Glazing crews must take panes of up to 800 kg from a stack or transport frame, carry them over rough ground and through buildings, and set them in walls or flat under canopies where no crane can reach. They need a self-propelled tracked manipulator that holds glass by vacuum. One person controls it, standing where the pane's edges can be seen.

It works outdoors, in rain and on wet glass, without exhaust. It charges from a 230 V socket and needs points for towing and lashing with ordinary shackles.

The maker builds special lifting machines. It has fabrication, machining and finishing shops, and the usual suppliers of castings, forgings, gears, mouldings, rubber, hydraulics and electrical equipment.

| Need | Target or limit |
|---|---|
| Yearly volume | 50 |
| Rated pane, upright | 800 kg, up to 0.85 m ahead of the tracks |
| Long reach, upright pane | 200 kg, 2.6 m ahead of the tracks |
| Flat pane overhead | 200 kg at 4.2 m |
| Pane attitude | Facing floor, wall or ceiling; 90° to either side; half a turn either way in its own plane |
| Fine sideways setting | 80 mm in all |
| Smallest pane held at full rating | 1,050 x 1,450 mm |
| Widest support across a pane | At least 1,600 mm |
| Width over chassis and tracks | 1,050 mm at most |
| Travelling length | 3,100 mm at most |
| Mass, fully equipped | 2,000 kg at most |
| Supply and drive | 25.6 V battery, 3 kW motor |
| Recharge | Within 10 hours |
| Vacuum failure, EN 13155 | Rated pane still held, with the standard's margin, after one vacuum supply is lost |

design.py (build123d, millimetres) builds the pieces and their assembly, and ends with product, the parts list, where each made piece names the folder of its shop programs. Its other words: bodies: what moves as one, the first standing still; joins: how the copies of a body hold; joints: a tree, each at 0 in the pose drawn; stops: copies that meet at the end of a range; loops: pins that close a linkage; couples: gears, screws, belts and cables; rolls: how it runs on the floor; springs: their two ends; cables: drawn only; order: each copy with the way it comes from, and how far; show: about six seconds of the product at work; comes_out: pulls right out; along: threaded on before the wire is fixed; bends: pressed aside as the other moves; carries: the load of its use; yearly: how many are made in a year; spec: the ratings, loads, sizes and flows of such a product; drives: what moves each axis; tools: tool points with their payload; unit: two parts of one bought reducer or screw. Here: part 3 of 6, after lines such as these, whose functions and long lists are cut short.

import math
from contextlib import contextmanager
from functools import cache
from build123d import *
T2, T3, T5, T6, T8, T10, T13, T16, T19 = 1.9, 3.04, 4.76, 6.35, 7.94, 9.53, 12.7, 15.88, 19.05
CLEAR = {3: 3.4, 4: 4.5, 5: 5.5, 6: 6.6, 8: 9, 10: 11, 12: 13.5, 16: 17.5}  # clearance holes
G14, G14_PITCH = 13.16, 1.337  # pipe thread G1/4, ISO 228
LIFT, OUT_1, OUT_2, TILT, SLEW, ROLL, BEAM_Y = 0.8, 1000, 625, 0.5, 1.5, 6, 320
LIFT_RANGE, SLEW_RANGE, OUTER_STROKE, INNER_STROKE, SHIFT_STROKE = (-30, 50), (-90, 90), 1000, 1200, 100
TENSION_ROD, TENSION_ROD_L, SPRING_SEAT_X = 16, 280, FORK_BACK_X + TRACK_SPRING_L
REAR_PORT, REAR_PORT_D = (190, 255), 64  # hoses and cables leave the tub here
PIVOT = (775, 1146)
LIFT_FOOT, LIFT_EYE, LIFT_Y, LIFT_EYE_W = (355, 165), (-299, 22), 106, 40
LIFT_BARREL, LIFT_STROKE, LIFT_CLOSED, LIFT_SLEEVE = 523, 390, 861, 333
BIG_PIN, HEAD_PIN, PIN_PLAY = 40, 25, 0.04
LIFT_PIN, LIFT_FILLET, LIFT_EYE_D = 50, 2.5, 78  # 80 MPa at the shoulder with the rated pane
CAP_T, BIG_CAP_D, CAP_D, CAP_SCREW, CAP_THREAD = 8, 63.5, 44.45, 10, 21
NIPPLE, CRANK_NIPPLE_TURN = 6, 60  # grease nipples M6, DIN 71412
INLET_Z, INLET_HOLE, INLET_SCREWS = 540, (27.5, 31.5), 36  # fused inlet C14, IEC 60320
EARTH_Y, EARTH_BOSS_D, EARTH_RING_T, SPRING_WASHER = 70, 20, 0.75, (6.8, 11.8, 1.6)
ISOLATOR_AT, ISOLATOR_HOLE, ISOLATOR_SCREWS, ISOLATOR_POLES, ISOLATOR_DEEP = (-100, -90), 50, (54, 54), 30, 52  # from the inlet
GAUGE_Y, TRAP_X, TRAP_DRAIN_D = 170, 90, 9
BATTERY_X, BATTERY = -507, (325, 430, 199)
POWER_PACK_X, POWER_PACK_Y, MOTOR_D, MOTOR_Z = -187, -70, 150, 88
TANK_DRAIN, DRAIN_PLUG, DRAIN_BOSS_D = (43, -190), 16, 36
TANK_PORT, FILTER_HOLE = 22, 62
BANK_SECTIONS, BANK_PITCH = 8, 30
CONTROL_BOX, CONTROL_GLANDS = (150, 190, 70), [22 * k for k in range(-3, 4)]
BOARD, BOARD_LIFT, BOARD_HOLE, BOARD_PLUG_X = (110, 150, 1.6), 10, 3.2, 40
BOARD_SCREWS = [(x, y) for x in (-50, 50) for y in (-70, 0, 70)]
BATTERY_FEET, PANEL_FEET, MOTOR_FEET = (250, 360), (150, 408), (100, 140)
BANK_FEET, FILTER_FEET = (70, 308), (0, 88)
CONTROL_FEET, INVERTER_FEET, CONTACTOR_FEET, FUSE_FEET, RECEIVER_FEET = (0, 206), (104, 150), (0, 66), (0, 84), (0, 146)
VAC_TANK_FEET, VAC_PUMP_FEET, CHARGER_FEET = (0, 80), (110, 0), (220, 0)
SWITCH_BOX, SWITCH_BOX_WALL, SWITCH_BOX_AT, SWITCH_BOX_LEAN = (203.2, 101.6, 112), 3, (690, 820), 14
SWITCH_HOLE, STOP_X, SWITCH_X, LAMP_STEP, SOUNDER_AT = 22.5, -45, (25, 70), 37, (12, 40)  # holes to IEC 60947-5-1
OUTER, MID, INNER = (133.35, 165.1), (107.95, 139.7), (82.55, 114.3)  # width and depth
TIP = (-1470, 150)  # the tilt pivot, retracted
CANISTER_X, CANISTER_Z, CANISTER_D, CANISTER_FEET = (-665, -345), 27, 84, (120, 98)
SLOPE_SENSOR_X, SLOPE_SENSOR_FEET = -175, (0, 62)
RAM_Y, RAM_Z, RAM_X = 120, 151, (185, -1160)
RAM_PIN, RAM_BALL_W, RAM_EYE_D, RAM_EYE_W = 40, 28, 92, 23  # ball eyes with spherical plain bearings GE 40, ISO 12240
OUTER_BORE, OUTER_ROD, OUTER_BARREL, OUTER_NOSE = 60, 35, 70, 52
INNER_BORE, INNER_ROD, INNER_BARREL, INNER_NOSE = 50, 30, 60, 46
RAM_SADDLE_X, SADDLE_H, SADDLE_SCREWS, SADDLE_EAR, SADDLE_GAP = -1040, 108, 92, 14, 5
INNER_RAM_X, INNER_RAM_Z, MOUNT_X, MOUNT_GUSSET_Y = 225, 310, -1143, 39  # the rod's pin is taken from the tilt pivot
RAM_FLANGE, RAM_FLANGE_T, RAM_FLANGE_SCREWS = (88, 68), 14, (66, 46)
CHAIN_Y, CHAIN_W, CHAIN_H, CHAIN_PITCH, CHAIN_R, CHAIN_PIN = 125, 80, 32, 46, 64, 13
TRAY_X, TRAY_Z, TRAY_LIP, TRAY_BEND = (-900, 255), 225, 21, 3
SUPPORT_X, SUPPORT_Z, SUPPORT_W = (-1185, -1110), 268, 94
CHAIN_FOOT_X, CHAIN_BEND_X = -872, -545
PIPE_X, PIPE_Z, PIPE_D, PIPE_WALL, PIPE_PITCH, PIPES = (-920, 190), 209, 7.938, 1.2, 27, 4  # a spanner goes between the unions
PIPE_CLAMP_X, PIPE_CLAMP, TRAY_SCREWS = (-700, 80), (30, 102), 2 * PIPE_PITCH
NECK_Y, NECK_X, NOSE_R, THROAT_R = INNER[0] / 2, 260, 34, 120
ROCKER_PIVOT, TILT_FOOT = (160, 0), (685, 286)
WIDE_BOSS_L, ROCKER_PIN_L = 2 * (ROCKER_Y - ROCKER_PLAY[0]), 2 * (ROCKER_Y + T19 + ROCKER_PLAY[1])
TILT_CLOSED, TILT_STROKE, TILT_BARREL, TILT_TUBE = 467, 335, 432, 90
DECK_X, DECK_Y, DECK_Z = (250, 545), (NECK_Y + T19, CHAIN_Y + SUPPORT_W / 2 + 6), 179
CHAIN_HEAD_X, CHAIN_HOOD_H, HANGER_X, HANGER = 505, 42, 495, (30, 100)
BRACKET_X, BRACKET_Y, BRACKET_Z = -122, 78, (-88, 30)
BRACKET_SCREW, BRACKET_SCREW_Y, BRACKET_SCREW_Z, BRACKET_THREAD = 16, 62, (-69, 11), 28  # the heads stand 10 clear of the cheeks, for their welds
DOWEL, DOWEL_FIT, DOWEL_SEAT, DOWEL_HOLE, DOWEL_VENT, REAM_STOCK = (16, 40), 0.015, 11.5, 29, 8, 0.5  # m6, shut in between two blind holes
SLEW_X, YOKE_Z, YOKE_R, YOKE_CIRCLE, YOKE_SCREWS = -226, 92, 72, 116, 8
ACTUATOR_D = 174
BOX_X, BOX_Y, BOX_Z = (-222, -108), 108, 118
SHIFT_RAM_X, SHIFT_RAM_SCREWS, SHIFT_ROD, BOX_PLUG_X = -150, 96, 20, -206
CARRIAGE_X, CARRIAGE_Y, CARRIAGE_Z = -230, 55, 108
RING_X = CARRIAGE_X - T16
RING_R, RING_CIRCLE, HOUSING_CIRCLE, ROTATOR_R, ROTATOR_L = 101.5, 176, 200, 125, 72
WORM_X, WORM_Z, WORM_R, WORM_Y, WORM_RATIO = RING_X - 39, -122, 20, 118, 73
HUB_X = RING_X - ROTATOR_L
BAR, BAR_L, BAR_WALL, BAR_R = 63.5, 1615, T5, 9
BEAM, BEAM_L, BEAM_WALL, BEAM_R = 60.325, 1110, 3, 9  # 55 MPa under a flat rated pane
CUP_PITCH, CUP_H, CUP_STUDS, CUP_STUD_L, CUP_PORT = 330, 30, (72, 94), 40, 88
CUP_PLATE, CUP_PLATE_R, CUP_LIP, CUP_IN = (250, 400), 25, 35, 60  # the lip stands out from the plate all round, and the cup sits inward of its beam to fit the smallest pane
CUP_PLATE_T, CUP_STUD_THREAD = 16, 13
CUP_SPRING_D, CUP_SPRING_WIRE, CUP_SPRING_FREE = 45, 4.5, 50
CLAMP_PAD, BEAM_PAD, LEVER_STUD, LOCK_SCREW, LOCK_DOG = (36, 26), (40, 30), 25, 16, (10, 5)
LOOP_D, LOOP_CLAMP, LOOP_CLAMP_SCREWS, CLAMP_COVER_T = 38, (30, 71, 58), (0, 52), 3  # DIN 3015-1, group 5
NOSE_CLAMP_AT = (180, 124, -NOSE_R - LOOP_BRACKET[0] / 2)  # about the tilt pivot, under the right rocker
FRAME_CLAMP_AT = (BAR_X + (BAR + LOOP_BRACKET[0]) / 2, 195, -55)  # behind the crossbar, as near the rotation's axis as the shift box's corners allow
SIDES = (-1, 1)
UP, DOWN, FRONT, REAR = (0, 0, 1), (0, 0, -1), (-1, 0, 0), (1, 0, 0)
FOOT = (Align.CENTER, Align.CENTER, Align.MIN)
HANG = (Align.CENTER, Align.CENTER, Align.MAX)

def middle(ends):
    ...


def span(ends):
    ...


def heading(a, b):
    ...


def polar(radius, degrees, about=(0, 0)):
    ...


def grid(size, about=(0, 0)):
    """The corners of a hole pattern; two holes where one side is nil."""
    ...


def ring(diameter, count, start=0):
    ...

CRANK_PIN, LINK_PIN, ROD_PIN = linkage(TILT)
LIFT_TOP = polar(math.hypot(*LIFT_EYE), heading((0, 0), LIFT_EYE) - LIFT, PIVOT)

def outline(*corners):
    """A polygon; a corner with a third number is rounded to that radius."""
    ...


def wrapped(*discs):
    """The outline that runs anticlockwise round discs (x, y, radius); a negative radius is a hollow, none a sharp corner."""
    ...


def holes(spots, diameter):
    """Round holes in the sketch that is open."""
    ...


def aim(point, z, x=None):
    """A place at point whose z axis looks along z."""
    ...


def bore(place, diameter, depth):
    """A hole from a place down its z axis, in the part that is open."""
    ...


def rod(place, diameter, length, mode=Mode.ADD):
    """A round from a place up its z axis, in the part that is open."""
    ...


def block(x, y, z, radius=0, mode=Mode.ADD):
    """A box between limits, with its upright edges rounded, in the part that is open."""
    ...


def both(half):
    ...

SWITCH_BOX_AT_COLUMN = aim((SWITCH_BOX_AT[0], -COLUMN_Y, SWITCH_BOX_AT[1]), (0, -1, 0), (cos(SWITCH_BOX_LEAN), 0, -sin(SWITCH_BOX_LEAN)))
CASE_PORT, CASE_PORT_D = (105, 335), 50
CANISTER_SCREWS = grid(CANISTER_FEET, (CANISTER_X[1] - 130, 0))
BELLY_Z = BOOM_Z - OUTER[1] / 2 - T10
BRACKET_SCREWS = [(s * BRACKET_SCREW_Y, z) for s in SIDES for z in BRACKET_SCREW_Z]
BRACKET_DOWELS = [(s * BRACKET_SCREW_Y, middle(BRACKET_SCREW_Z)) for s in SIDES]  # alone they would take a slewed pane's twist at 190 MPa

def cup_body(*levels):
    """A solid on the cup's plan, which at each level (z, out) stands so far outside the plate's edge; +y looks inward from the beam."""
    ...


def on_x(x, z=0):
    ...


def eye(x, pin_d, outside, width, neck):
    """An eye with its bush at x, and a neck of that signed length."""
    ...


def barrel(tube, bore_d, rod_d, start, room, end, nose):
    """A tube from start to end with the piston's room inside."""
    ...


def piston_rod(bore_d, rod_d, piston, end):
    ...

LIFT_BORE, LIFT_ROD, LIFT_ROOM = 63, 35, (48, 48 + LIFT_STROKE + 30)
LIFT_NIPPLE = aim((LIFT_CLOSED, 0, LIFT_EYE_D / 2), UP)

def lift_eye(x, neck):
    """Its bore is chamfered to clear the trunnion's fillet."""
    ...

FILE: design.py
def make_lift_rod_end():
    with BuildPart() as part:
        rod(on_x(LIFT_CLOSED - LIFT_SLEEVE), LIFT_ROD + 3, LIFT_SLEEVE - 28)
        add(lift_eye(LIFT_CLOSED, -42))
        bore(LIFT_NIPPLE, NIPPLE, LIFT_EYE_D / 2)
    return part.part


TELE_GLAND, INNER_EYE_D, OUTER_PISTON, INNER_PISTON = 72, 50, 128, 45
OUTER_ROOM, INNER_ROOM = (72, 72 + OUTER_PISTON + OUTER_STROKE), (-8 - INNER_STROKE - INNER_PISTON, -8)
OUTER_RAM_L, INNER_RAM_L = span(RAM_X), MOUNT_X + T19 - TIP[0] - INNER_RAM_X
OUTER_VALVE_X, OUTER_VALVE_Y, INNER_VALVE_X, EYE_FLOAT = (70, 150), 48, (-150, -70), 3
GLAND_HEAD, GLAND_THREAD = 16, (45, 30)
GLAND_X = OUTER_ROOM[1] + TELE_GLAND - GLAND_HEAD


def ball_eye(x, neck):  # its ball is drawn in one with it
    with BuildPart() as part:
        add(eye(x, RAM_PIN, RAM_EYE_D, RAM_EYE_W, neck))
        rod(aim((x, -RAM_BALL_W / 2, 0), (0, 1, 0)), 48, RAM_BALL_W)
        rod(aim((x, -RAM_BALL_W / 2, 0), (0, 1, 0)), RAM_PIN + 0.02, RAM_BALL_W, Mode.SUBTRACT)
    return part.part


def make_outer_ram_barrel():
    with BuildPart() as part:
        add(barrel(OUTER_BARREL, OUTER_BORE, OUTER_ROD, 50, OUTER_ROOM, GLAND_X, OUTER_NOSE))
        add(ball_eye(0, 52))
        bore(on_x(GLAND_X), *GLAND_THREAD)
    return part.part


def make_outer_ram_gland():
    with BuildPart() as gland:
        rod(on_x(GLAND_X), OUTER_BARREL, GLAND_HEAD)
        chamfer(gland.edges().filter_by(GeomType.CIRCLE), 2)
        rod(on_x(GLAND_X - GLAND_THREAD[1]), *GLAND_THREAD)
        rod(on_x(OUTER_ROOM[1]), OUTER_ROD + 0.1, TELE_GLAND, Mode.SUBTRACT)
    return gland.part


def make_outer_ram_valve():
    """The holding valve with the stroke sensor's plug, and the pipe to the rod's side."""
    with BuildPart() as valve:
        block(OUTER_VALVE_X, (30, OUTER_VALVE_Y + 17), both(22), 4)
        for s in SIDES:
            rod(aim((middle(OUTER_VALVE_X) + s * 20, OUTER_VALVE_Y, 0), (0, 1, 0)), 22, 52)  # two cartridges
        rod(aim((OUTER_VALVE_X[1], 43, 0), REAR), 10, OUTER_ROOM[1] - OUTER_VALVE_X[1] - 10)
        block((OUTER_ROOM[1] - 20, OUTER_ROOM[1]), (30, 50), both(10))
        rod(on_x(0), OUTER_BARREL, OUTER_ROOM[1] + 8, Mode.SUBTRACT)
    return valve.part


def make_outer_ram_rod():  # its two oil ways, which feed the second cylinder, are left out
    with BuildPart() as part:
        add(piston_rod(OUTER_BORE, OUTER_ROD, (OUTER_ROOM[0], OUTER_ROOM[0] + OUTER_PISTON), OUTER_RAM_L - 44))
        add(ball_eye(OUTER_RAM_L, -50))
    return part.part


def make_inner_ram_barrel():
    """It lies over the boom between the chains, and pushes the inner section. The flange's face is x = 0."""
    tail = INNER_ROOM[0]
    with BuildPart() as part:
        add(barrel(INNER_BARREL, INNER_BORE, INNER_ROD, tail - 14, INNER_ROOM, INNER_ROOM[1] + TELE_GLAND, INNER_NOSE))
        with BuildSketch(Plane.YZ):
            RectangleRounded(*RAM_FLANGE, 8)
            holes(grid(RAM_FLANGE_SCREWS), CLEAR[10])
            holes([(0, 0)], INNER_BARREL - 6)
        extrude(amount=-RAM_FLANGE_T)
        block(INNER_VALVE_X, (-57, -26), (-22, 10), 4)  # holding valve
        block((INNER_VALVE_X[0], INNER_VALVE_X[0] + 20), (-40, -26), (0, 43))
        block((INNER_VALVE_X[0], INNER_VALVE_X[0] + 20), (-40, 8), (26, 43))
        rod(on_x(tail, 38), 8, INNER_VALVE_X[0] - tail)  # feed pipe, its clamp and its port
        block((middle(INNER_ROOM) - 15, middle(INNER_ROOM) + 15), both(12), (26, 50), 3)
        rod(Pos(tail + 4, 0, 26), 18, 22)
    return part.part


def make_inner_ram_rod():
    width = INNER[0] - 1
    with BuildPart() as part:
        add(piston_rod(INNER_BORE, INNER_ROD, (INNER_ROOM[0], INNER_ROOM[0] + INNER_PISTON), INNER_RAM_L - 24))
        add(eye(INNER_RAM_L, HEAD_PIN - 1, INNER_EYE_D, width, -30))
        with BuildSketch(Plane.XZ):  # the eye floats upright, so that the pads carry the section and the rod does not
            with Locations((INNER_RAM_L, 0)):
                SlotCenterToCenter(EYE_FLOAT, HEAD_PIN + 0.02, rotation=90)
        extrude(amount=width / 2, both=True, mode=Mode.SUBTRACT)
    return part.part

TILT_BORE, TILT_ROD, TILT_ROOM = 80, 30, (44, 44 + TILT_STROKE + 28)
TILT_VALVE, TILT_EYE_D = (210, 106), 52
TILT_NIPPLES = [Pos(x, 0, TILT_EYE_D / 2) for x in (0, TILT_CLOSED)]


def make_tilt_barrel():
    with BuildPart() as part:
        add(barrel(TILT_TUBE, TILT_BORE, TILT_ROD, 30, TILT_ROOM, TILT_BARREL, 58))
        add(eye(0, HEAD_PIN, TILT_EYE_D, 2 * NECK_Y - 1, 32))
        bore(TILT_NIPPLES[0], NIPPLE, TILT_EYE_D / 2)
    return part.part


def make_tilt_valve():
    x, z = TILT_VALVE
    with BuildPart() as valve:
        block((x - 72, x + 72), both(18), (z - 24, z + 24), 3)
        rod(on_x(x - 112, z), 20, 224)  # two cartridges
        for s in SIDES:
            port = x + s * 165
            rod(Pos(x + s * 26, 0, 46), 18, z - 60)
            rod(on_x(min(port, x + s * 26), 53), 10, 139)
            rod(Pos(port, 0, 33), 18, 28)
            rod(Pos(x + s * 48, 0, z + 24), 20, 34)  # hose elbows
        rod(on_x(0), TILT_TUBE, TILT_BARREL, Mode.SUBTRACT)
    return valve.part


def make_tilt_rod():
    with BuildPart() as part:
        add(piston_rod(TILT_BORE, TILT_ROD, (TILT_ROOM[0], TILT_ROOM[0] + 28), TILT_CLOSED - 20))
        add(eye(TILT_CLOSED, HEAD_PIN, TILT_EYE_D, WIDE_BOSS_L, -24))
        bore(TILT_NIPPLES[1], NIPPLE, TILT_EYE_D / 2)
    return part.part


SHIFT_BORE, SHIFT_ROOM = 32, (-30 - SHIFT_STROKE - 22, -30)


def make_shift_barrel():
    """The flange's face is x = 0."""
    with BuildPart() as part:
        add(barrel(42, SHIFT_BORE, SHIFT_ROD, SHIFT_ROOM[0] - 14, SHIFT_ROOM, 0, 40))
        with BuildSketch(Plane.YZ):
            add(wrapped((0, -SHIFT_RAM_SCREWS / 2, 13), (2, 0, 23), (0, SHIFT_RAM_SCREWS / 2, 13), (-2, 0, 23)))
            holes(grid((0, SHIFT_RAM_SCREWS)), CLEAR[10])
            holes([(0, 0)], SHIFT_ROD + 0.1)
        extrude(amount=-14)
        for x in SHIFT_ROOM:
            rod(Pos(x - 4, 0, 17), 18, 15)
        block((SHIFT_ROOM[0] + 5, SHIFT_ROOM[1] - 13), both(12), (18, 32))  # double holding valve
    return part.part


SHIFT_SHOULDER = BOX_Y + T13 - CARRIAGE_Y  # at mid stroke


def make_shift_rod():
    with BuildPart() as part:
        add(piston_rod(SHIFT_BORE, SHIFT_ROD, (middle(SHIFT_ROOM) - 11, middle(SHIFT_ROOM) + 11), SHIFT_SHOULDER))
        rod(on_x(SHIFT_SHOULDER), 16, 18)
    return part.part


# ======== Bought: rotary actuator and slewing drive, about the slew axis ========
ACTUATOR_FOOT, ACTUATOR_SHAFT, ACTUATOR_VALVE = BRACKET_X - T16 - SLEW_X, 140, (22, -95)


def make_actuator_case():
    with BuildPart() as case:
        Cylinder(ACTUATOR_D / 2, 2 * YOKE_Z - 8)
        chamfer(case.edges().filter_by(GeomType.CIRCLE), 3)
        block((ACTUATOR_FOOT - 44, ACTUATOR_FOOT), both(BRACKET_Y), BRACKET_Z, 3)
        block(both(ACTUATOR_VALVE[0]), (ACTUATOR_VALVE[1] - 9, -60), both(30), 3)  # double holding valve
        Hole(ACTUATOR_SHAFT / 2 + 0.05)
        for y, z in BRACKET_SCREWS:
            bore(aim((ACTUATOR_FOOT, y, z), (1, 0, 0)), BRACKET_SCREW, BRACKET_THREAD)
        for y, z in BRACKET_DOWELS:
            bore(aim((ACTUATOR_FOOT, y, z), (1, 0, 0)), DOWEL[0] + 0.05, DOWEL_HOLE)
    return case.part


def make_actuator_shaft():
    with BuildPart() as shaft:
        Cylinder(ACTUATOR_SHAFT / 2, 2 * YOKE_Z)
        for s in SIDES:
            rod(aim((0, 0, s * (YOKE_Z - 3.9)), (0, 0, s)), 2 * YOKE_R - 2, 3.9)
            for x, y in ring(YOKE_CIRCLE, YOKE_SCREWS):
                bore(aim((x, y, s * YOKE_Z), (0, 0, s)), 12, 22)
    return shaft.part


def on_worm(y):
    return aim((WORM_X, y, WORM_Z), (0, 1, 0), (0, 0, 1))


ORBIT_PILOT, ORBIT_SCREWS, ORBIT_SHAFT = 82.55, 106.4, 25  # SAE A two-bolt flange


def orbit_flange():
    return wrapped((-ORBIT_SCREWS / 2, 0, 13), (0, -1, 43), (ORBIT_SCREWS / 2, 0, 13), (0, 1, 43))


ROTATOR_FACE, ENCODER_SEAT, ORBIT_VALVE_Y = 18, on_worm(WORM_Y + 2), (-68, -38)


def make_rotator_ring():
    with BuildPart() as part:
        rod(on_x(HUB_X + ROTATOR_FACE), 2 * RING_R, ROTATOR_L - ROTATOR_FACE)
        rod(on_x(HUB_X), 130, ROTATOR_L, Mode.SUBTRACT)
        for y, z in ring(RING_CIRCLE, 6, 30):
            bore(aim((RING_X, y, z), (1, 0, 0)), 12, 24)
    return part.part


def make_rotator_housing():
    with BuildPart() as housing:
        rod(on_x(HUB_X), 2 * ROTATOR_R, ROTATOR_L - 10)
        chamfer(housing.edges().filter_by(GeomType.CIRCLE), 3)
        rod(on_worm(-WORM_Y), 62, 2 * WORM_Y)
        rod(on_worm(WORM_Y - 14), 72, 16)
        extrude(on_worm(-WORM_Y) * orbit_flange(), amount=20)
        rod(on_x(HUB_X + ROTATOR_FACE - 0.1), 2 * RING_R + 0.2, ROTATOR_L, Mode.SUBTRACT)
        rod(on_x(HUB_X + 10), 129.9, ROTATOR_L - 14)  # the ball race's inner ring
        rod(on_x(HUB_X), 70, ROTATOR_L, Mode.SUBTRACT)
        rod(on_worm(-WORM_Y), 2 * WORM_R + 0.1, 2 * WORM_Y - 12, Mode.SUBTRACT)
        rod(on_worm(-WORM_Y), ORBIT_PILOT + 0.05, 4, Mode.SUBTRACT)
        bore(ENCODER_SEAT, 20, 12)
        for y, z in ring(HOUSING_CIRCLE, 6, 30):
            bore(aim((HUB_X, y, z), (-1, 0, 0)), 12, 16)
        for x, _ in grid((ORBIT_SCREWS, 0)):
            rod(on_worm(-WORM_Y) * Pos(x, 0, 0), 12, 20, Mode.SUBTRACT)
    return housing.part


def make_rotator_worm():
    with BuildPart() as worm:
        rod(on_worm(6 - WORM_Y), 2 * WORM_R, 2 * WORM_Y - 18.1)
        rod(on_worm(6 - WORM_Y), ORBIT_SHAFT, 40, Mode.SUBTRACT)
        with Locations(on_worm(6 - WORM_Y) * Pos(ORBIT_SHAFT / 2, 0, 0)):
            Box(6.4, 8, 40, align=FOOT, mode=Mode.SUBTRACT)
    return worm.part


def make_rotation_encoder():  # counts the worm's turns, by which the controller ends the rotation half a turn each way
    with BuildPart() as encoder:
        rod(Pos(), 42, 40)
        chamfer(encoder.edges().group_by(Axis.Z)[-1], 2)
        rod(Pos(0, 0, -10), 20, 10)
    return encoder.part


def make_orbit_motor_case():
    """Its flange's face is z = 0, and its shaft points up."""
    with BuildPart() as case:
        extrude(orbit_flange(), amount=-14)
        rod(Pos(), ORBIT_PILOT, 3)
        block(both(36), both(38), (-84, -14), 12)
        rod(Pos(0, 0, -124), 76, 40)
        block(both(24), ORBIT_VALVE_Y, (-80, -20), 3)  # cross-port relief valve
        rod(Pos(0, 0, -60), 34.1, 63, Mode.SUBTRACT)
        for x, y in grid((ORBIT_SCREWS, 0)):
            bore(Pos(x, y, 0), CLEAR[12], 14)
    return case.part


def make_orbit_motor_shaft():
    with BuildPart() as shaft:
        rod(Pos(0, 0, -59.9), 34, 63)
        rod(Pos(), ORBIT_SHAFT, 46)
        with Locations((ORBIT_SHAFT / 2, 0, 10)):
            Box(6, 8, 32, align=FOOT)  # key 8 x 7, DIN 6885
    return shaft.part


# ======== Bought: energy chain and fittings on the boom ========
CHAIN_BRACKET_T, CHAIN_INSERT = 4, 8
CHAIN_FOOT_Z = TRAY_Z + T3 + CHAIN_BRACKET_T + 0.1 + CHAIN_H / 2
CHAIN_HEAD = (TIP[0] - OUT_1 - OUT_2 + CHAIN_HEAD_X, TIP[1] + DECK_Z + CHAIN_H / 2)
CHAIN_HEAD_SCREWS = [aim((x, y, CHAIN_HEAD[1] - CHAIN_H / 2), DOWN) for x, y in grid((0, TRAY_SCREWS), (CHAIN_HEAD[0], 0))]
CHAIN_SAG = (-1560, SUPPORT_Z + CHAIN_H / 2 + 1)


@cache
def chain_line():
    """The chain's pins, from its foot on the tray round the bend to its head under the hood."""
    top = (CHAIN_BEND_X, CHAIN_FOOT_Z + 2 * CHAIN_R)
    level = (CHAIN_HEAD[0] + 60, CHAIN_HEAD[1])
    with BuildLine() as line:
        Line((CHAIN_FOOT_X, CHAIN_FOOT_Z), (CHAIN_BEND_X, CHAIN_FOOT_Z))
        ThreePointArc((CHAIN_BEND_X, CHAIN_FOOT_Z), (CHAIN_BEND_X + CHAIN_R, CHAIN_FOOT_Z + CHAIN_R), top)
        Bezier(top, (top[0] - 150, top[1]), (CHAIN_SAG[0] + 620, CHAIN_SAG[1]), CHAIN_SAG)
        Bezier(CHAIN_SAG, (CHAIN_SAG[0] - 560, CHAIN_SAG[1]), (level[0] + 150, level[1]), level)
        Line(level, CHAIN_HEAD)
    path = line.wire()
    count = round(path.length / CHAIN_PITCH)
    spots = [path.position_at(k / count) for k in range(count + 1)]
    spots = spots if spots[0].X > spots[-1].X else spots[::-1]
    return [(p.X, p.Y) for p in spots]


def make_energy_chain():
    pins = chain_line()
    ways = [heading(a, b) for a, b in zip(pins[:1] + pins, pins[1:] + pins[-1:])]
    spine = [polar(-16, ways[0], pins[0]), *pins[1:-1], polar(16, ways[-1], pins[-1])]
    joints = [Pos(x, 0, z) * Rot(0, -way, 0) for (x, z), way in zip(pins, ways)]
    gap = Solid.make_box(12, CHAIN_W - 12, 2 * CHAIN_H).moved(Pos(-6, 6 - CHAIN_W / 2, -CHAIN_H))
    notch = Solid.make_box(4, CHAIN_W, 9).moved(Pos(-2, -CHAIN_W / 2, CHAIN_H / 2 - 5))
    seat = Solid.make_cylinder(CHAIN_PIN / 2, CHAIN_W, Plane.XZ.offset(-CHAIN_W / 2))
    with BuildPart() as chain:
        for half, high, mode in ((CHAIN_W / 2, CHAIN_H / 2, Mode.ADD), (CHAIN_W / 2 - 4, CHAIN_H / 2 - 4, Mode.SUBTRACT)):
            with BuildSketch(Plane.XZ.offset(-half)):
                add(outline(*(polar(-high, w + 90, p) for p, w in zip(spine, ways)), *(polar(high, w + 90, p) for p, w in zip(spine[::-1], ways[::-1]))))
            extrude(amount=2 * half, mode=mode)
        add([joint * gap for joint in joints[1:-1]], mode=Mode.SUBTRACT)  # between the cross bars
        add([joint * Rot(180 * k, 0, 0) * notch for joint in joints[1:-1] for k in (0, 1)], mode=Mode.SUBTRACT)  # between the links
        add([joint * seat for joint in joints], mode=Mode.SUBTRACT)
        for place in CHAIN_HEAD_SCREWS:  # brass inserts in the end link
            rod(place * Pos(0, 0, -CHAIN_INSERT), 11, CHAIN_INSERT - 1)
            bore(place, 5, CHAIN_INSERT)
    return chain.part


def make_chain_bracket():
    """The fixed end, between whose cheeks the first link swings."""
    with BuildPart() as bracket:
        block(both(22), both(CHAIN_W / 2 + 5), (0, 30))
        block(both(22), both(CHAIN_W / 2 + 0.6), (CHAIN_BRACKET_T, 30), mode=Mode.SUBTRACT)
        with Locations(*((x, y, CHAIN_BRACKET_T) for x, y in grid((0, TRAY_SCREWS)))):
            CounterSinkHole(CLEAR[5] / 2, 1.12 * 5, counter_sink_angle=90)
    return bracket.part


def make_chain_pins():  # only their heads are drawn
    head = Solid.make_cylinder(CHAIN_PIN / 2, 4.5, Plane.XZ)
    with BuildPart() as pins:
        add([Pos(x, y, z) * head for x, z in chain_line() for y in (4 - CHAIN_W / 2, CHAIN_W / 2 + 0.5)])
    return pins.part


PIPE_Y = [PIPE_PITCH * (k - (PIPES - 1) / 2) for k in range(PIPES)]
PIPE_CLAMP_H = 2 * (TRAY_Z - T6 - PIPE_Z)


def make_pipe_clamp():  # its two halves are drawn as one
    with BuildPart() as clamp:
        block(both(PIPE_CLAMP[0] / 2), both(PIPE_CLAMP[1] / 2), both(PIPE_CLAMP_H / 2), 3)
        for y in (*PIPE_Y, 0):  # a vacuum tube lies in the middle
            rod(aim((-PIPE_CLAMP[0] / 2, y, 0), REAR), PIPE_D, PIPE_CLAMP[0], Mode.SUBTRACT)
        for x, y in grid((0, TRAY_SCREWS)):
            bore(Pos(x, y, PIPE_CLAMP_H / 2), CLEAR[5], PIPE_CLAMP_H)
    return clamp.part


def make_loop_clamp():  # the bundle is wrapped with rubber tape until the two halves, drawn as one, squeeze it
    width, length, high = LOOP_CLAMP
    with BuildPart() as clamp:
        block(both(width / 2), both(length / 2), (0, high), 3)
        rod(on_x(-width / 2, high / 2), LOOP_D, width, Mode.SUBTRACT)
        for x, y in grid(LOOP_CLAMP_SCREWS):
            bore(Pos(x, y, high), CLEAR[6], high)
    return clamp.part


def make_clamp_cover():
    with BuildPart() as plate:
        with BuildSketch():
            RectangleRounded(*LOOP_CLAMP[:2], 3)
            holes(grid(LOOP_CLAMP_SCREWS), CLEAR[6])
        extrude(amount=CLAMP_COVER_T)
    return plate.part


def make_pipe_union():
    """The pipe ends at z = 0."""
    with BuildPart() as union:
        rod(Pos(0, 0, -14), 13, 54)
        for z in (-14, 4, 22):
            with BuildSketch(Plane.XY.offset(z)):
                RegularPolygon(8, 6, major_radius=False)
            extrude(amount=13)
        rod(Pos(0, 0, -14), PIPE_D, 14, Mode.SUBTRACT)
        Hole(PIPE_D / 2 - PIPE_WALL)
    return union.part


def make_canister():  # a case for the machine's papers
    with BuildPart() as canister:
        rod(on_x(CANISTER_X[0] + 70, CANISTER_Z), CANISTER_D, span(CANISTER_X) - 70)
        rod(on_x(CANISTER_X[0], CANISTER_Z), CANISTER_D + 6, 80)
        fillet(canister.edges().group_by(Axis.X)[0], 8)
        for x in {x for x, _ in CANISTER_SCREWS}:
            block((x - 12, x + 12), both(24), (CANISTER_Z + 30, BELLY_Z))
            block((x - 12, x + 12), both(55), (BELLY_Z - 5, BELLY_Z))
        rod(on_x(CANISTER_X[0] + 3, CANISTER_Z), CANISTER_D - 6, span(CANISTER_X) - 6, Mode.SUBTRACT)
        for x, y in CANISTER_SCREWS:
            bore(Pos(x, y, BELLY_Z), CLEAR[5], 5)
    return canister.part


# ======== Bought: cups and their fittings ========
def make_cup_plate():
    """z = 0 is its back, and the glass lies toward +z."""
    with BuildPart() as plate:
        add(cup_body((0, -2), (2, 0), (CUP_PLATE_T, 0)))
        rod(Pos(0, 0, -22), CUP_SPRING_D - 2 * CUP_SPRING_WIRE - 1, 22)  # the spring's spigot
        for x, y in grid(CUP_STUDS):
            rod(Pos(x, y, 0), 8, CUP_STUD_THREAD + 2, Mode.SUBTRACT)
        rod(Pos(0, CUP_PORT, 0), G14, CUP_PLATE_T, Mode.SUBTRACT)
        rod(Pos(0, 0, CUP_PLATE_T), 22, 6)  # the centre screw's head
        socket(CUP_PLATE_T + 6, 6, 4)
    return plate.part


def make_cup_seal():
    with BuildPart() as seal:
        add(cup_body((4, 6), (7, 9), (CUP_PLATE_T, 12), (CUP_H - 5, CUP_LIP), (CUP_H, CUP_LIP)))
        add(cup_body((0, 0), (CUP_PLATE_T, 0)), mode=Mode.SUBTRACT)  # the plate's seat
        add(cup_body((21, 2), (CUP_H, CUP_LIP - 8)), mode=Mode.SUBTRACT)
        with BuildSketch(Plane.XY.offset(21)):  # ribs that bear on the glass, clear of the port and the centre screw
            with Locations(*((0, 44 * k + 22) for k in range(-3, 6))):
                Rectangle(220, 12)
        extrude(amount=3)
        bore(Pos(0, CUP_PORT, 21), 8, 21 - CUP_PLATE_T)
        bore(Pos(0, 0, 21), 22, 21 - CUP_PLATE_T)
    return seal.part


def make_cup_stud():  # shoulder screw 10 x 40, M8, ISO 7379
    with BuildPart() as stud:
        rod(Pos(0, 0, -CUP_STUD_L - CUP_STUD_THREAD), 8, CUP_STUD_THREAD)
        rod(Pos(0, 0, -CUP_STUD_L), 10, CUP_STUD_L)
        rod(Pos(), 16, 7)
        socket(7, 5, 4)
    return stud.part


CUP_VALVE_L, CUP_VALVE_STEM = 42, aim((8.5, 0, 14), REAR, UP)


def valve_stem():
    """Its two flats key the handle, and its screw's head holds it."""
    with BuildPart() as stem:
        block(both(3), both(2), (0, 5))
        rod(Pos(0, 0, 5), 8, 3)
    return stem.part


def make_cup_valve():
    """It shuts off a cup that is not on the glass, and is drawn open."""
    with BuildPart() as valve:
        rod(Pos(0, 0, -7), G14, CUP_VALVE_L + 7)
        with BuildSketch():
            RegularPolygon(8.5, 6, major_radius=False, rotation=30)
        extrude(amount=28)
        Hole(3)
        bore(Pos(0, 0, CUP_VALVE_L), 8, 14)
        add(CUP_VALVE_STEM * valve_stem())
    return valve.part


def make_cup_valve_handle():
    with BuildPart() as handle:
        rod(Pos(), 13, 8)
        block((4.5, 22), both(2.5), (3, 14), 2)
        add(valve_stem(), mode=Mode.SUBTRACT)
    return handle.part


def make_push_elbow():
    with BuildPart() as elbow:
        rod(Pos(0, 0, -7), G14, 30)
        with BuildSketch():
            RegularPolygon(8.5, 6, major_radius=False)
        extrude(amount=6)
        rod(on_x(0, 15), 13, 22)
        rod(Pos(0, 0, -7), 6, 24, Mode.SUBTRACT)
        rod(on_x(0, 15), 8, 22, Mode.SUBTRACT)
    return elbow.part


def make_check_elbow():
    """Air leaves the cup through it, and comes back only while the pump blows into the tube."""
    with BuildPart() as elbow:
        add(make_push_elbow())
        rod(Pos(0, 0, 21), 17, 15)
        chamfer(elbow.edges().group_by(Axis.Z)[-1], 1)
    return elbow.part


def clamping_lever(screw, dog=None):  # adjustable, 92 long
    with BuildPart() as lever:
        for x, z, w, h in ((0, 25, 15, 12), (28, 31, 13, 10), (60, 43, 16, 11), (92, 49, 17, 10)):
            with BuildSketch(Plane((x, 0, z), (0, 1, 0), (1, 0, 0))):
                Ellipse(w / 2, h / 2)
        loft()
        with Locations((0, 0, 9)):
            Cone(12.5, 11, 27, align=FOOT)
        rod(Pos(), screw + 8.5, 9)
        rod(Pos(0, 0, -LEVER_STUD), screw, LEVER_STUD)
        if dog:
            rod(aim((0, 0, -LEVER_STUD), DOWN), *dog)
    return lever.part


def make_clamp_lever():
    return clamping_lever(10)


def make_beam_lever():
    return clamping_lever(LOCK_SCREW, LOCK_DOG)


def plug(size, wall, radius):  # the ribs that grip the tube are left off
    with BuildPart() as part:
        block(both(size / 2), both(size / 2), (0, 4), radius)
        block(both(size / 2 - wall), both(size / 2 - wall), (-12, 0), radius - wall)
        block(both(size / 2 - wall - 3), both(size / 2 - wall - 3), (-12, 1), 2, Mode.SUBTRACT)
    return part.part


def make_crossbar_plug():
    return plug(BAR, BAR_WALL, BAR_R)


def make_beam_plug():
    return plug(BEAM, BEAM_WALL, BEAM_R)


# ======== Bought: power, valves and electrics, each standing on z = 0 ========
def tapped_feet(feet, size):
    for x, y in grid(feet):
        rod(Pos(x, y, 0), size, 2 * size, Mode.SUBTRACT)


def flange(size, feet, screw=5):
    """A foot plate 5 thick with its screw holes."""
    block(both(size[0] / 2), both(size[1] / 2), (0, 5), 5)
    for x, y in grid(feet):
        bore(Pos(x, y, 5), CLEAR[screw], 5)


BATTERY_POLES = [(-130, s * 120) for s in SIDES]


def make_battery():
    length, width, high = BATTERY
    with BuildPart() as battery:
        block(both(length / 2), both(width / 2), (0, high), 10)
        for x, y in BATTERY_POLES:
            rod(Pos(x, y, high), 24, 14)
        block((-142, -118), both(20), (high, high + 10), 3)  # the management board's socket
        tapped_feet(BATTERY_FEET, 8)
        for x, y in grid(PANEL_FEET):
            bore(Pos(x, y, high), 6, 14)
    return battery.part


PUMP_PORTS, PUMP_STAGES = (205, 240), ((183, 255), (255, 300))
PUMP_FACE = aim((0, 165, MOTOR_Z), (0, 1, 0), REAR)
PUMP_FLANGE, PUMP_FLANGE_T, PUMP_PILOT, BELL_FLANGE_T = (90, 114), 18, (36.5, 5), 14  # the European flange of group 2
PUMP_SCREWS = [PUMP_FACE * Pos(x, y) for x, y in grid((71.5, 96))]


def on_motor(y):
    return aim((0, y, MOTOR_Z), (0, 1, 0))


def make_pump_motor():
    with BuildPart() as motor:
        rod(on_motor(-130), MOTOR_D, 250)
        chamfer(motor.edges().filter_by(GeomType.CIRCLE), 6)
        rod(on_motor(120), 110, 45)  # bell housing over the coupling
        with BuildSketch(Plane(PUMP_FACE)):
            RectangleRounded(*PUMP_FLANGE, 12)
        extrude(amount=-BELL_FLANGE_T)
        bore(PUMP_FACE, PUMP_PILOT[0], PUMP_PILOT[1] + 1)
        for place in PUMP_SCREWS:
            bore(place, 8, BELL_FLANGE_T)
        block(both(62), both(85), (0, 26), 6)
        block(both(38), (-100, -20), (MOTOR_Z + 60, MOTOR_Z + 100), 5)  # terminal box
        tapped_feet(MOTOR_FEET, 8)
    return motor.part


def make_gear_pump():
    """A group 2 stage with the European flange, and a group 1 stage behind it. They share both ports, and the check and unloading valves lie in the first one's body."""
    with BuildPart() as pump:
        with BuildSketch(Plane(PUMP_FACE)):
            RectangleRounded(*PUMP_FLANGE, 12)
        extrude(amount=PUMP_FLANGE_T)
        rod(PUMP_FACE * Pos(0, 0, -PUMP_PILOT[1]), PUMP_PILOT[0] - 0.05, PUMP_PILOT[1])
        block(both(42), PUMP_STAGES[0], (MOTOR_Z - 50, MOTOR_Z + 50), 10)
        for place in PUMP_SCREWS:
            rod(place, CLEAR[8], PUMP_FLANGE_T, Mode.SUBTRACT)
            rod(place * Pos(0, 0, PUMP_FLANGE_T), 18, span(PUMP_STAGES[0]), Mode.SUBTRACT)  # room for the screw's head
        block(both(34), PUMP_STAGES[1], (MOTOR_Z - 36, MOTOR_Z + 36), 8)
        rod(aim((42, middle(PUMP_STAGES[0]), MOTOR_Z), REAR), 22, 25)  # the unloading valve's cap
        for y, d in zip(PUMP_PORTS, (24, 30)):
            rod(Pos(0, y, MOTOR_Z + 50), d, 16)
    return pump.part


BANK_Y = [BANK_PITCH * (k - (BANK_SECTIONS - 1) / 2) for k in range(BANK_SECTIONS)]
BANK_H, BANK_PORTS, BANK_END = 92, 44, BANK_SECTIONS * BANK_PITCH / 2 + 12


def make_valve_bank():
    with BuildPart() as bank:
        flange((96, BANK_FEET[1] + 20), BANK_FEET, 8)
        block(both(44), both(BANK_END + 12), (5, BANK_H - 8), 3)
        for y in BANK_Y:
            block(both(48), (y - 14.5, y + 14.5), (8, BANK_H))
            block((-118, -48), (y - 13.5, y + 13.5), (22, 78))  # the spool's CAN actuator
            rod(aim((48, y, 45), (1, 0, 0)), 24, 42)  # spring cap
            for s in SIDES:
                rod(Pos(s * BANK_PORTS / 2, y, BANK_H), 19, 12)
    return bank.part


def make_return_filter():
    with BuildPart() as part:
        flange((50, FILTER_FEET[1] + 20), FILTER_FEET, 8)
        rod(Pos(), 70, 52)
        rod(Pos(0, 0, -115), FILTER_HOLE - 2, 115)
    return part.part


def make_filler():
    with BuildPart() as filler:
        rod(Pos(), 46, 34)
        fillet(filler.edges().group_by(Axis.Z)[-1], 6)
        rod(Pos(0, 0, -12), TANK_PORT, 12)
        rod(Pos(0, 0, -90), 5, 78)  # dipstick
    return filler.part


def make_suction_pipe():
    with BuildPart() as pipe:
        with BuildSketch():
            RegularPolygon(15, 6, major_radius=False)
        extrude(amount=14)
        rod(Pos(0, 0, -12), TANK_PORT, 50)
        rod(Pos(0, 0, -135), 19, 123)
        Hole(7.5)
    return pipe.part


def make_control_box():
    length, width, high = CONTROL_BOX
    with BuildPart() as box:
        flange((60, CONTROL_FEET[1] + 16), CONTROL_FEET)
        block(both(length / 2), both(width / 2), (0, high - 10), 8)
        for y in CONTROL_GLANDS:
            rod(aim((length / 2 - 1, y, 36), (1, 0, 0)), 19, 20)
        block(both(length / 2 - 3), both(width / 2 - 3), (3, high), 5, Mode.SUBTRACT)
        for y in CONTROL_GLANDS:
            rod(aim((length / 2 - 4, y, 36), (1, 0, 0)), 12, 24, Mode.SUBTRACT)
        for x, y in BOARD_SCREWS:
            rod(Pos(x, y, 3), 7, BOARD_LIFT)
            bore(Pos(x, y, 3 + BOARD_LIFT), 3, 8)
        for x, y in grid((length - 16, width - 16)):
            rod(Pos(x, y, 3), 12, high - 13)
            bore(Pos(x, y, high - 10), 4, 12)
    return box.part


def make_control_lid():
    length, width, _ = CONTROL_BOX
    with BuildPart() as lid:
        block(both(length / 2), both(width / 2), (0, 10), 8)
        block(both(length / 2 - 15), both(width / 2 - 15), (0, 7), 5, Mode.SUBTRACT)
        for x, y in grid((length - 16, width - 16)):
            bore(Pos(x, y, 10), CLEAR[4], 10)
    return lid.part


def make_motor_controller():
    with BuildPart() as part:
        flange((120, 166), INVERTER_FEET)
        block(both(58), both(66), (5, 48), 8)
        for y in (-48, -24, 0, 24, 48):
            rod(Pos(20, y, 48), 15, 10)
        block((-48, -26), both(24), (48, 58), 2)
    return part.part


def make_contactor():
    with BuildPart() as part:
        flange((40, 80), CONTACTOR_FEET)
        block(both(26), both(24), (5, 62), 6)
        for s in SIDES:
            rod(Pos(0, s * 13, 62), 12, 12)
    return part.part


def make_fuse():
    with BuildPart() as part:
        flange((30, 98), FUSE_FEET)
        block(both(15), both(34), (5, 26), 3)
        for s in SIDES:
            rod(Pos(0, s * 25, 26), 12, 10)
    return part.part


def make_receiver():
    with BuildPart() as part:
        flange((50, 160), RECEIVER_FEET)
        block(both(40), both(65), (5, 50), 8)
        rod(aim((25, 65, 32), (0, 1, 0)), 10, 38)  # aerial
    return part.part


def make_slope_sensor():
    with BuildPart() as part:
        flange((40, 76), SLOPE_SENSOR_FEET)
        block(both(22), both(23), (5, 24), 4)
    return part.part


VAC_TANK_H = 235
VALVE_PORT = on_x(40, 18)  # M14 x 1.5


def make_vacuum_tank():
    with BuildPart() as tank:
        rod(Pos(), 125, VAC_TANK_H)
        fillet(tank.edges().group_by(Axis.Z)[-1], 30)
        rod(Pos(0, 0, 16), 119, VAC_TANK_H - 44, Mode.SUBTRACT)
        bore(Pos(0, 0, VAC_TANK_H), 20, 30)
        tapped_feet(VAC_TANK_FEET, 6)
    return tank.part


def make_vacuum_valve():
    with BuildPart() as valve:
        rod(Pos(0, 0, -14), 20, 14)
        block(both(40), both(22), (0, 36), 3)
        block((8, 38), both(15), (36, 72), 3)  # release valve's coil
        for x in (-29, -5):  # one vacuum switch reads the tank, the other the tube to the cups
            rod(Pos(x, 0, 36), 14, 14)
            rod(Pos(x, 0, 50), 22, 30)
        bore(VALVE_PORT, 14, 16)
    return valve.part


def make_water_trap():  # keeps what the cups draw off wet glass out of tank and pump
    with BuildPart() as trap:
        rod(VALVE_PORT * Pos(0, 0, -14), 14, 14)
        rod(VALVE_PORT, 20, 30)  # union
        block((TRAP_X - 20, TRAP_X + 20), both(20), (2, 34), 4)
        rod(Pos(TRAP_X, 0, -78), 38, 80)  # bowl
        fillet(trap.edges().group_by(Axis.Z)[0], 10)
        rod(Pos(TRAP_X, 0, -92), 12, 14)  # its drain opens whenever the cups are vented
    return trap.part


def make_vacuum_pump():
    with BuildPart() as pump:
        block(both(70), both(32), (0, 16), 5)
        rod(on_x(-78, 50), 72, 105)
        block((20, 76), both(42), (14, 112), 8)
        tapped_feet(VAC_PUMP_FEET, 6)
    return pump.part


def make_charger():
    with BuildPart() as charger:
        block(both(135), both(30), (0, 170), 5)
        for k in range(-5, 6):
            block((22 * k - 2, 22 * k + 2), both(40), (12, 160))
        tapped_feet(CHARGER_FEET, 6)
    return charger.part


def make_mains_inlet():
    """The flange lies on z = 0, and the plug comes down z."""
    with BuildPart() as inlet:
        block(both(INLET_SCREWS / 2 + 4), both(17), (0, 3), 3)
        block(both(INLET_HOLE[0] / 2 - 0.25), both(INLET_HOLE[1] / 2 - 0.25), (-22, 0), 2)
        block(both(12.25), (-2.5, 14), (-14, 3), 2, Mode.SUBTRACT)
        for x, y in ((-7, 4), (0, 8), (7, 4)):
            block((x - 1, x + 1), (y - 2, y + 2), (-14, -1))
        block(both(12), (-14, -5), (3, 4), 1)  # the fuse drawer
        block(both(14), (15, 17), (3, 7))  # the sprung flap and its hinge
        block(both(14.5), both(17), (4.5, 7), 2)
        for x, y in grid((INLET_SCREWS, 0)):
            bore(Pos(x, y, 3), CLEAR[3], 3)
    return inlet.part


def make_earth_terminal():  # its sleeve is left off
    """The ring lies on z = 0, and the wire leaves along x."""
    with BuildPart() as terminal:
        with BuildSketch():
            Circle(5.8)
            Rectangle(11, 2.8, align=(Align.MIN, Align.CENTER))
            holes([(0, 0)], 6.4)
        extrude(amount=EARTH_RING_T)
        rod(on_x(10.2, 1.65), 3.3, 4.8)
        rod(on_x(10.2, 1.65), 1.8, 4.8, Mode.SUBTRACT)
    return terminal.part


def make_isolator():
    """It lies against the inside of a wall, z = 0, and its knob stands out through it."""
    with BuildPart() as isolator:
        block(both(35), both(35), (-30, 0), 6)
        rod(Pos(), ISOLATOR_HOLE - 1, T3 + 3)
        block(both(6), both(22), (T3 + 3, T3 + 18), 4)
        for x, y in grid((ISOLATOR_POLES, 0)):
            rod(Pos(x, y, -ISOLATOR_DEEP), 22, ISOLATOR_DEEP - 30)  # studs under their boots
        for x, y in grid(ISOLATOR_SCREWS):
            bore(Pos(x, y, 0), 5, 12)
    return isolator.part


# ======== Bought: panel switches for 22.3 holes, seated on z = 0 ========
def switch_body():
    """The collar, the threaded neck and the contact blocks."""
    rod(Pos(), 29.5, 11)
    rod(Pos(0, 0, -13), 22, 13)
    block(both(7.5), both(7.5), (-47, -13))


def make_stop_button():
    with BuildPart() as button:
        rod(Pos(0, 0, 20), 40, 19)
        fillet(button.edges().group_by(Axis.Z)[-1], 9)
        rod(Pos(0, 0, 11), 18, 9)
        switch_body()
    return button.part


def make_key_switch():
    with BuildPart() as switch:
        switch_body()
        block(both(1.2), both(11), (11, 32))
    return switch.part


def make_start_button():
    with BuildPart() as button:
        switch_body()
        rod(Pos(0, 0, 11), 22, 3)
    return button.part


def make_vacuum_lamp():
    with BuildPart() as lamp:
        rod(Pos(0, 0, 11), 27, 7)
        fillet(lamp.edges().group_by(Axis.Z)[-1], 5)
        switch_body()
    return lamp.part


def make_sounder():
    with BuildPart() as sounder:
        switch_body()
        for x, y in ring(14, 6):
            bore(Pos(x, y, 11), 3, 4)
    return sounder.part


def make_vacuum_gauge():
    with BuildPart() as gauge:
        rod(Pos(), 68, 24)
        bore(Pos(0, 0, 24), 61, 2)
        rod(Pos(0, 0, -13), 22, 13)
        rod(Pos(0, 0, -30), 13, 17)
    return gauge.part


def make_switch_nut():
    with BuildPart() as nut:
        rod(Pos(), 29, 6)
        Hole(11)
    return nut.part


def make_gland():  # cable gland M16 x 1.5
    with BuildPart() as gland:
        rod(Pos(0, 0, -8), 16, 8)
        with BuildSketch():
            RegularPolygon(9.5, 6, major_radius=False)
        extrude(amount=19)
        rod(Pos(0, 0, 19), 17, 6)
        Hole(5)
    return gland.part


# ======== Standard parts ========
def socket(top, across, depth):
    with BuildSketch(mode=Mode.PRIVATE) as key:
        RegularPolygon(across / 2, 6, major_radius=False)
    extrude(Pos(0, 0, top) * key.sketch_local, amount=-depth, mode=Mode.SUBTRACT)


def cap_screw(d, length):  # ISO 4762
    head, key = {3: (5.5, 2.5), 4: (7, 3), 5: (8.5, 4), 6: (10, 5), 8: (13, 6), 10: (16, 8), 12: (18, 10), 16: (24, 14)}[d]
    with BuildPart() as screw:
        rod(Pos(), head, d)
        chamfer(screw.edges().group_by(Axis.Z)[-1], d / 10)
        rod(Pos(0, 0, -length), d, length)
        socket(d, key, 0.55 * d)
    return screw.part

def hex_bolt(d, length):  # ISO 4017
    across, high = {6: (10, 4), 8: (13, 5.3), 10: (16, 6.4), 12: (18, 7.5)}[d]
    with BuildPart() as bolt:
        with BuildSketch():
            RegularPolygon(across / 2, 6, major_radius=False)
        extrude(amount=high)
        rod(Pos(0, 0, -length), d, length)
    return bolt.part


def sunk_screw(d, length):  # ISO 10642
    with BuildPart() as screw:
        Cone(d / 2, 1.12 * d, 0.62 * d, align=HANG)
        rod(Pos(0, 0, -length), d, length)
        socket(0, {4: 2.5, 5: 3, 10: 6, 12: 8}[d], 0.44 * d)
    return screw.part


def button_screw(d, length):  # ISO 7380
    head, high, key = {5: (9.5, 2.75, 3), 6: (10.5, 3.3, 4)}[d]
    with BuildPart() as screw:
        rod(Pos(), head, high)
        fillet(screw.edges().group_by(Axis.Z)[-1], 0.8 * high)
        rod(Pos(0, 0, -length), d, length)
        socket(high, key, 0.6 * high)
    return screw.part


def make_dowel():  # ISO 8734
    with BuildPart() as dowel:
        Cylinder((DOWEL[0] + DOWEL_FIT) / 2, DOWEL[1], align=FOOT)
        chamfer(dowel.edges().filter_by(GeomType.CIRCLE), 0.6)
    return dowel.part


def make_drain_plug():  # DIN 908
    with BuildPart() as part:
        rod(Pos(), 21, 4)
        rod(Pos(0, 0, -12), DRAIN_PLUG, 12)
        socket(4, 8, 7.5)
    return part.part


def make_grease_nipple():
    with BuildPart() as nipple:
        rod(Pos(0, 0, 3), 10, 10)  # its dust cap
        fillet(nipple.edges().group_by(Axis.Z)[-1], 3)
        with BuildSketch():
            RegularPolygon(3.5, 6, major_radius=False)
        extrude(amount=3)
        rod(Pos(0, 0, -5.5), NIPPLE, 5.5)
    return nipple.part


def nut(d, across, high):
    with BuildPart() as part:
        with BuildSketch():
            RegularPolygon(across / 2, 6, major_radius=False)
            Circle(d / 2, mode=Mode.SUBTRACT)
        extrude(amount=high)
    return part.part


def washer(inside, outside, thick):
    with BuildPart() as part:
        Cylinder(outside / 2, thick, align=FOOT)
        Hole(inside / 2)
    return part.part


def grommet(hole, wall):
    """It lines a hole of that size, and its flange lies on z = 0."""
    with BuildPart() as part:
        for z, grow, deep, taper, mode in ((2, 3, 2, 0, Mode.ADD), (0, -0.2, wall + 0.2, 0, Mode.ADD), (-wall - 0.2, 0.4, 4, 25, Mode.ADD), (2, -3, wall + 7, 0, Mode.SUBTRACT)):
            with BuildSketch(Plane.XY.offset(z).rotated((180, 0, 0))):
                Circle(hole / 2 + grow)
            extrude(amount=deep, taper=taper, mode=mode)
    return part.part


def make_case_grommet():
    return grommet(CASE_PORT_D, T3)


def make_tub_grommet():
    return grommet(REAR_PORT_D, T6)


def make_tension_rod():
    with BuildPart() as part:
        Cylinder(TENSION_ROD / 2, TENSION_ROD_L, align=HANG)
    return part.part


def bush(inside, outside, length, lead=0.5):
    with BuildPart() as part:
        Cylinder(outside / 2, length, align=FOOT)
        Hole(inside / 2)
        chamfer(part.edges().filter_by(GeomType.CIRCLE), lead)
    return part.part


def bearing_inner(inside, outside, width):
    return bush(inside, inside + (outside - inside) / 3, width, 0.3)


def bearing_outer(inside, outside, width):
    return bush(inside + (outside - inside) / 3 + 0.1, outside, width, 0.3)


# ======== Where each link stands ========
BASE = Location()
BOOM = Pos(PIVOT[0], 0, PIVOT[1]) * Rot(0, LIFT, 0)
MIDDLE = BOOM * Pos(-OUT_1, 0, 0)
NOSE = MIDDLE * Pos(-OUT_2, 0, 0)
NECK = NOSE * Pos(TIP[0], 0, TIP[1])
BRACKET = NECK * Rot(0, TILT, 0)
YOKE = BRACKET * Pos(SLEW_X, 0, 0) * Rot(0, 0, SLEW)
FRAME = YOKE * Rot(ROLL, 0, 0)
HAND = {-1: "left", 1: "right"}


def toward(a, b, y=0):
    """A place at the pin a whose x axis looks at the pin b."""
    return Pos(a[0], y, a[1]) * Rot(0, -heading(a, b), 0)


def across(spot, y, s=1):
    """A place at a pin's middle line, whose z axis looks to side s."""
    return aim((spot[0], y, spot[1]), (0, s, 0), REAR)


def point(frame, *spot):
    return [round(v, 3) for v in (frame * Pos(*spot)).position]


def way(frame, direction):
    return [round(v, 6) for v in ((frame * Pos(*direction)).position - frame.position).normalized()]


LIFT_RAMS = {s: toward(LIFT_FOOT, LIFT_TOP, s * LIFT_Y) for s in SIDES}
LIFT_OUT = math.dist(LIFT_FOOT, LIFT_TOP) - LIFT_CLOSED
OUTER_RAM = toward((RAM_X[0], RAM_Z), (RAM_X[1], RAM_Z), RAM_Y)
INNER_RAM = Pos(MOUNT_X + T19, 0, INNER_RAM_Z) * Rot(0, 0, 180)
SADDLE = Pos(RAM_SADDLE_X, RAM_Y, RAM_Z)
TILT_RAM = toward(TILT_FOOT, ROD_PIN) * Rot(180, 0, 0)
TILT_OUT = math.dist(TILT_FOOT, ROD_PIN) - TILT_CLOSED
SHIFT_RAM = Pos(SHIFT_RAM_X, -BOX_Y - T13, 0) * Rot(0, 0, 90)
ORBIT_MOTOR = on_worm(-WORM_Y)
NOSE_CLAMP = NECK * aim(NOSE_CLAMP_AT, FRONT, UP) * Pos(0, 0, -LOOP_CLAMP[2] / 2)
FRAME_CLAMP = FRAME * aim(FRAME_CLAMP_AT, (0, 1, 0), REAR) * Pos(0, 0, -LOOP_CLAMP[2] / 2)  # its bore lies along the rotation's axis, so the loop leaves it alike both ways
SWITCH_FACE = SWITCH_BOX_AT_COLUMN * Pos(0, 0, T3)
SWITCH_GLAND = aim((STOP_X, -SWITCH_BOX[1] / 2, SWITCH_BOX[2] / 2), (0, -1, 0), REAR)

# ======== The copies, in the order in which they go together ========
# Screws without a lock nut take thread locker; the covers' screws and the clamp levers stay dry.
PLACES, BODIES, JOINS, ORDER = {}, {"base": []}, [], []
STEPS = [ORDER]


def copies(piece, body, frame, places):
    names = []
    for place in places if isinstance(places, list) else [places]:
        PLACES.setdefault(piece, []).append(frame * place)
        names.append(f"{piece}-{len(PLACES[piece])}")
    BODIES.setdefault(body, []).extend(names)
    return names


def step(names, frame=BASE, direction=UP, travel=100, then=None):
    """They come in along one straight way, or first along another that ends at its start."""
    out = way(frame, direction)
    moves = {"path": [[round(v * travel, 3) for v in out], then]} if then else {"from": out, "travel": round(travel)}
    STEPS[-1].append({"put": names, **moves} if STEPS[-1] else {"put": names})


def put(piece, body, frame, places, direction=UP, travel=100):
    """Copies that come from one direction of that frame."""
    names = copies(piece, body, frame, places)
    for batch in [names] if STEPS[-1] else filter(None, [names[:1], names[1:]]):
        step(batch, frame, direction, travel)
    return names


def drive_in(piece, body, frame, places, travel=None, then=None):
    """Screws, bushes and plugs: each comes down its own z axis."""
    places = places if isinstance(places, list) else [places]
    names, ways = copies(piece, body, frame, places), {}
    for name, place in zip(names, places):
        ways.setdefault(tuple(way(place, UP)), []).append(name)
    for direction, batch in ways.items():
        step(batch, frame, direction, travel or int(piece.split("x")[-1]) + 2, then)
    return names


@contextmanager
def aside(name, frame=BASE, direction=UP, travel=300, **more):
    """What is put inside is built on the bench, and then comes in as one."""
    STEPS.append([])
    yield
    steps = STEPS.pop()
    first = not any("put" in s for s in STEPS[-1])
    STEPS[-1] += [{"group": name, "steps": steps}, {"put": [f"@{name}"]} if first else {"put": [f"@{name}"], "from": way(frame, direction), "travel": travel, **more}]


def join(kind, these, those):
    JOINS.extend([a, b, kind] for a in these for b in those)


def weld(these, *others):  # MAG fillet welds
    for those in others:
        join("weld", these, those)


def pair(kind, these, those):
    JOINS.extend([a, b, kind] for a, b in zip(these, those))


def caps(piece, body, frame, seats, then=None):
    drive_in(piece, body, frame, seats, 30, then)
    drive_in("Sunk screw M10x25", body, frame, [seat * Pos(0, 0, CAP_T) for seat in seats], 40, then)


def pinned(piece, body, frame, spot, half, cap_piece="Pin cap"):
    """A pin from the left, with a cap and a screw at each end."""
    put(piece, body, frame, across(spot, 0), (0, -1, 0), 2 * half + 5)
    caps(cap_piece, body, frame, [across(spot, s * half, s) for s in SIDES])


def bushed(size, body, frame, spot, half, boss_copy):
    join("press", drive_in(f"Bush {size[0]}", body, frame, [across(spot, s * (half - size[2]), s) for s in SIDES], 45), boss_copy)


def loop_clamp(body, seat):
    put("Loop clamp", body, seat, Pos(), UP, 20)
    put("Clamp cover", body, seat, Pos(0, 0, LOOP_CLAMP[2]), UP, 20)
    drive_in("Cap screw M6x70", body, seat, [Pos(x, y, LOOP_CLAMP[2] + CLAMP_COVER_T) for x, y in grid(LOOP_CLAMP_SCREWS)])
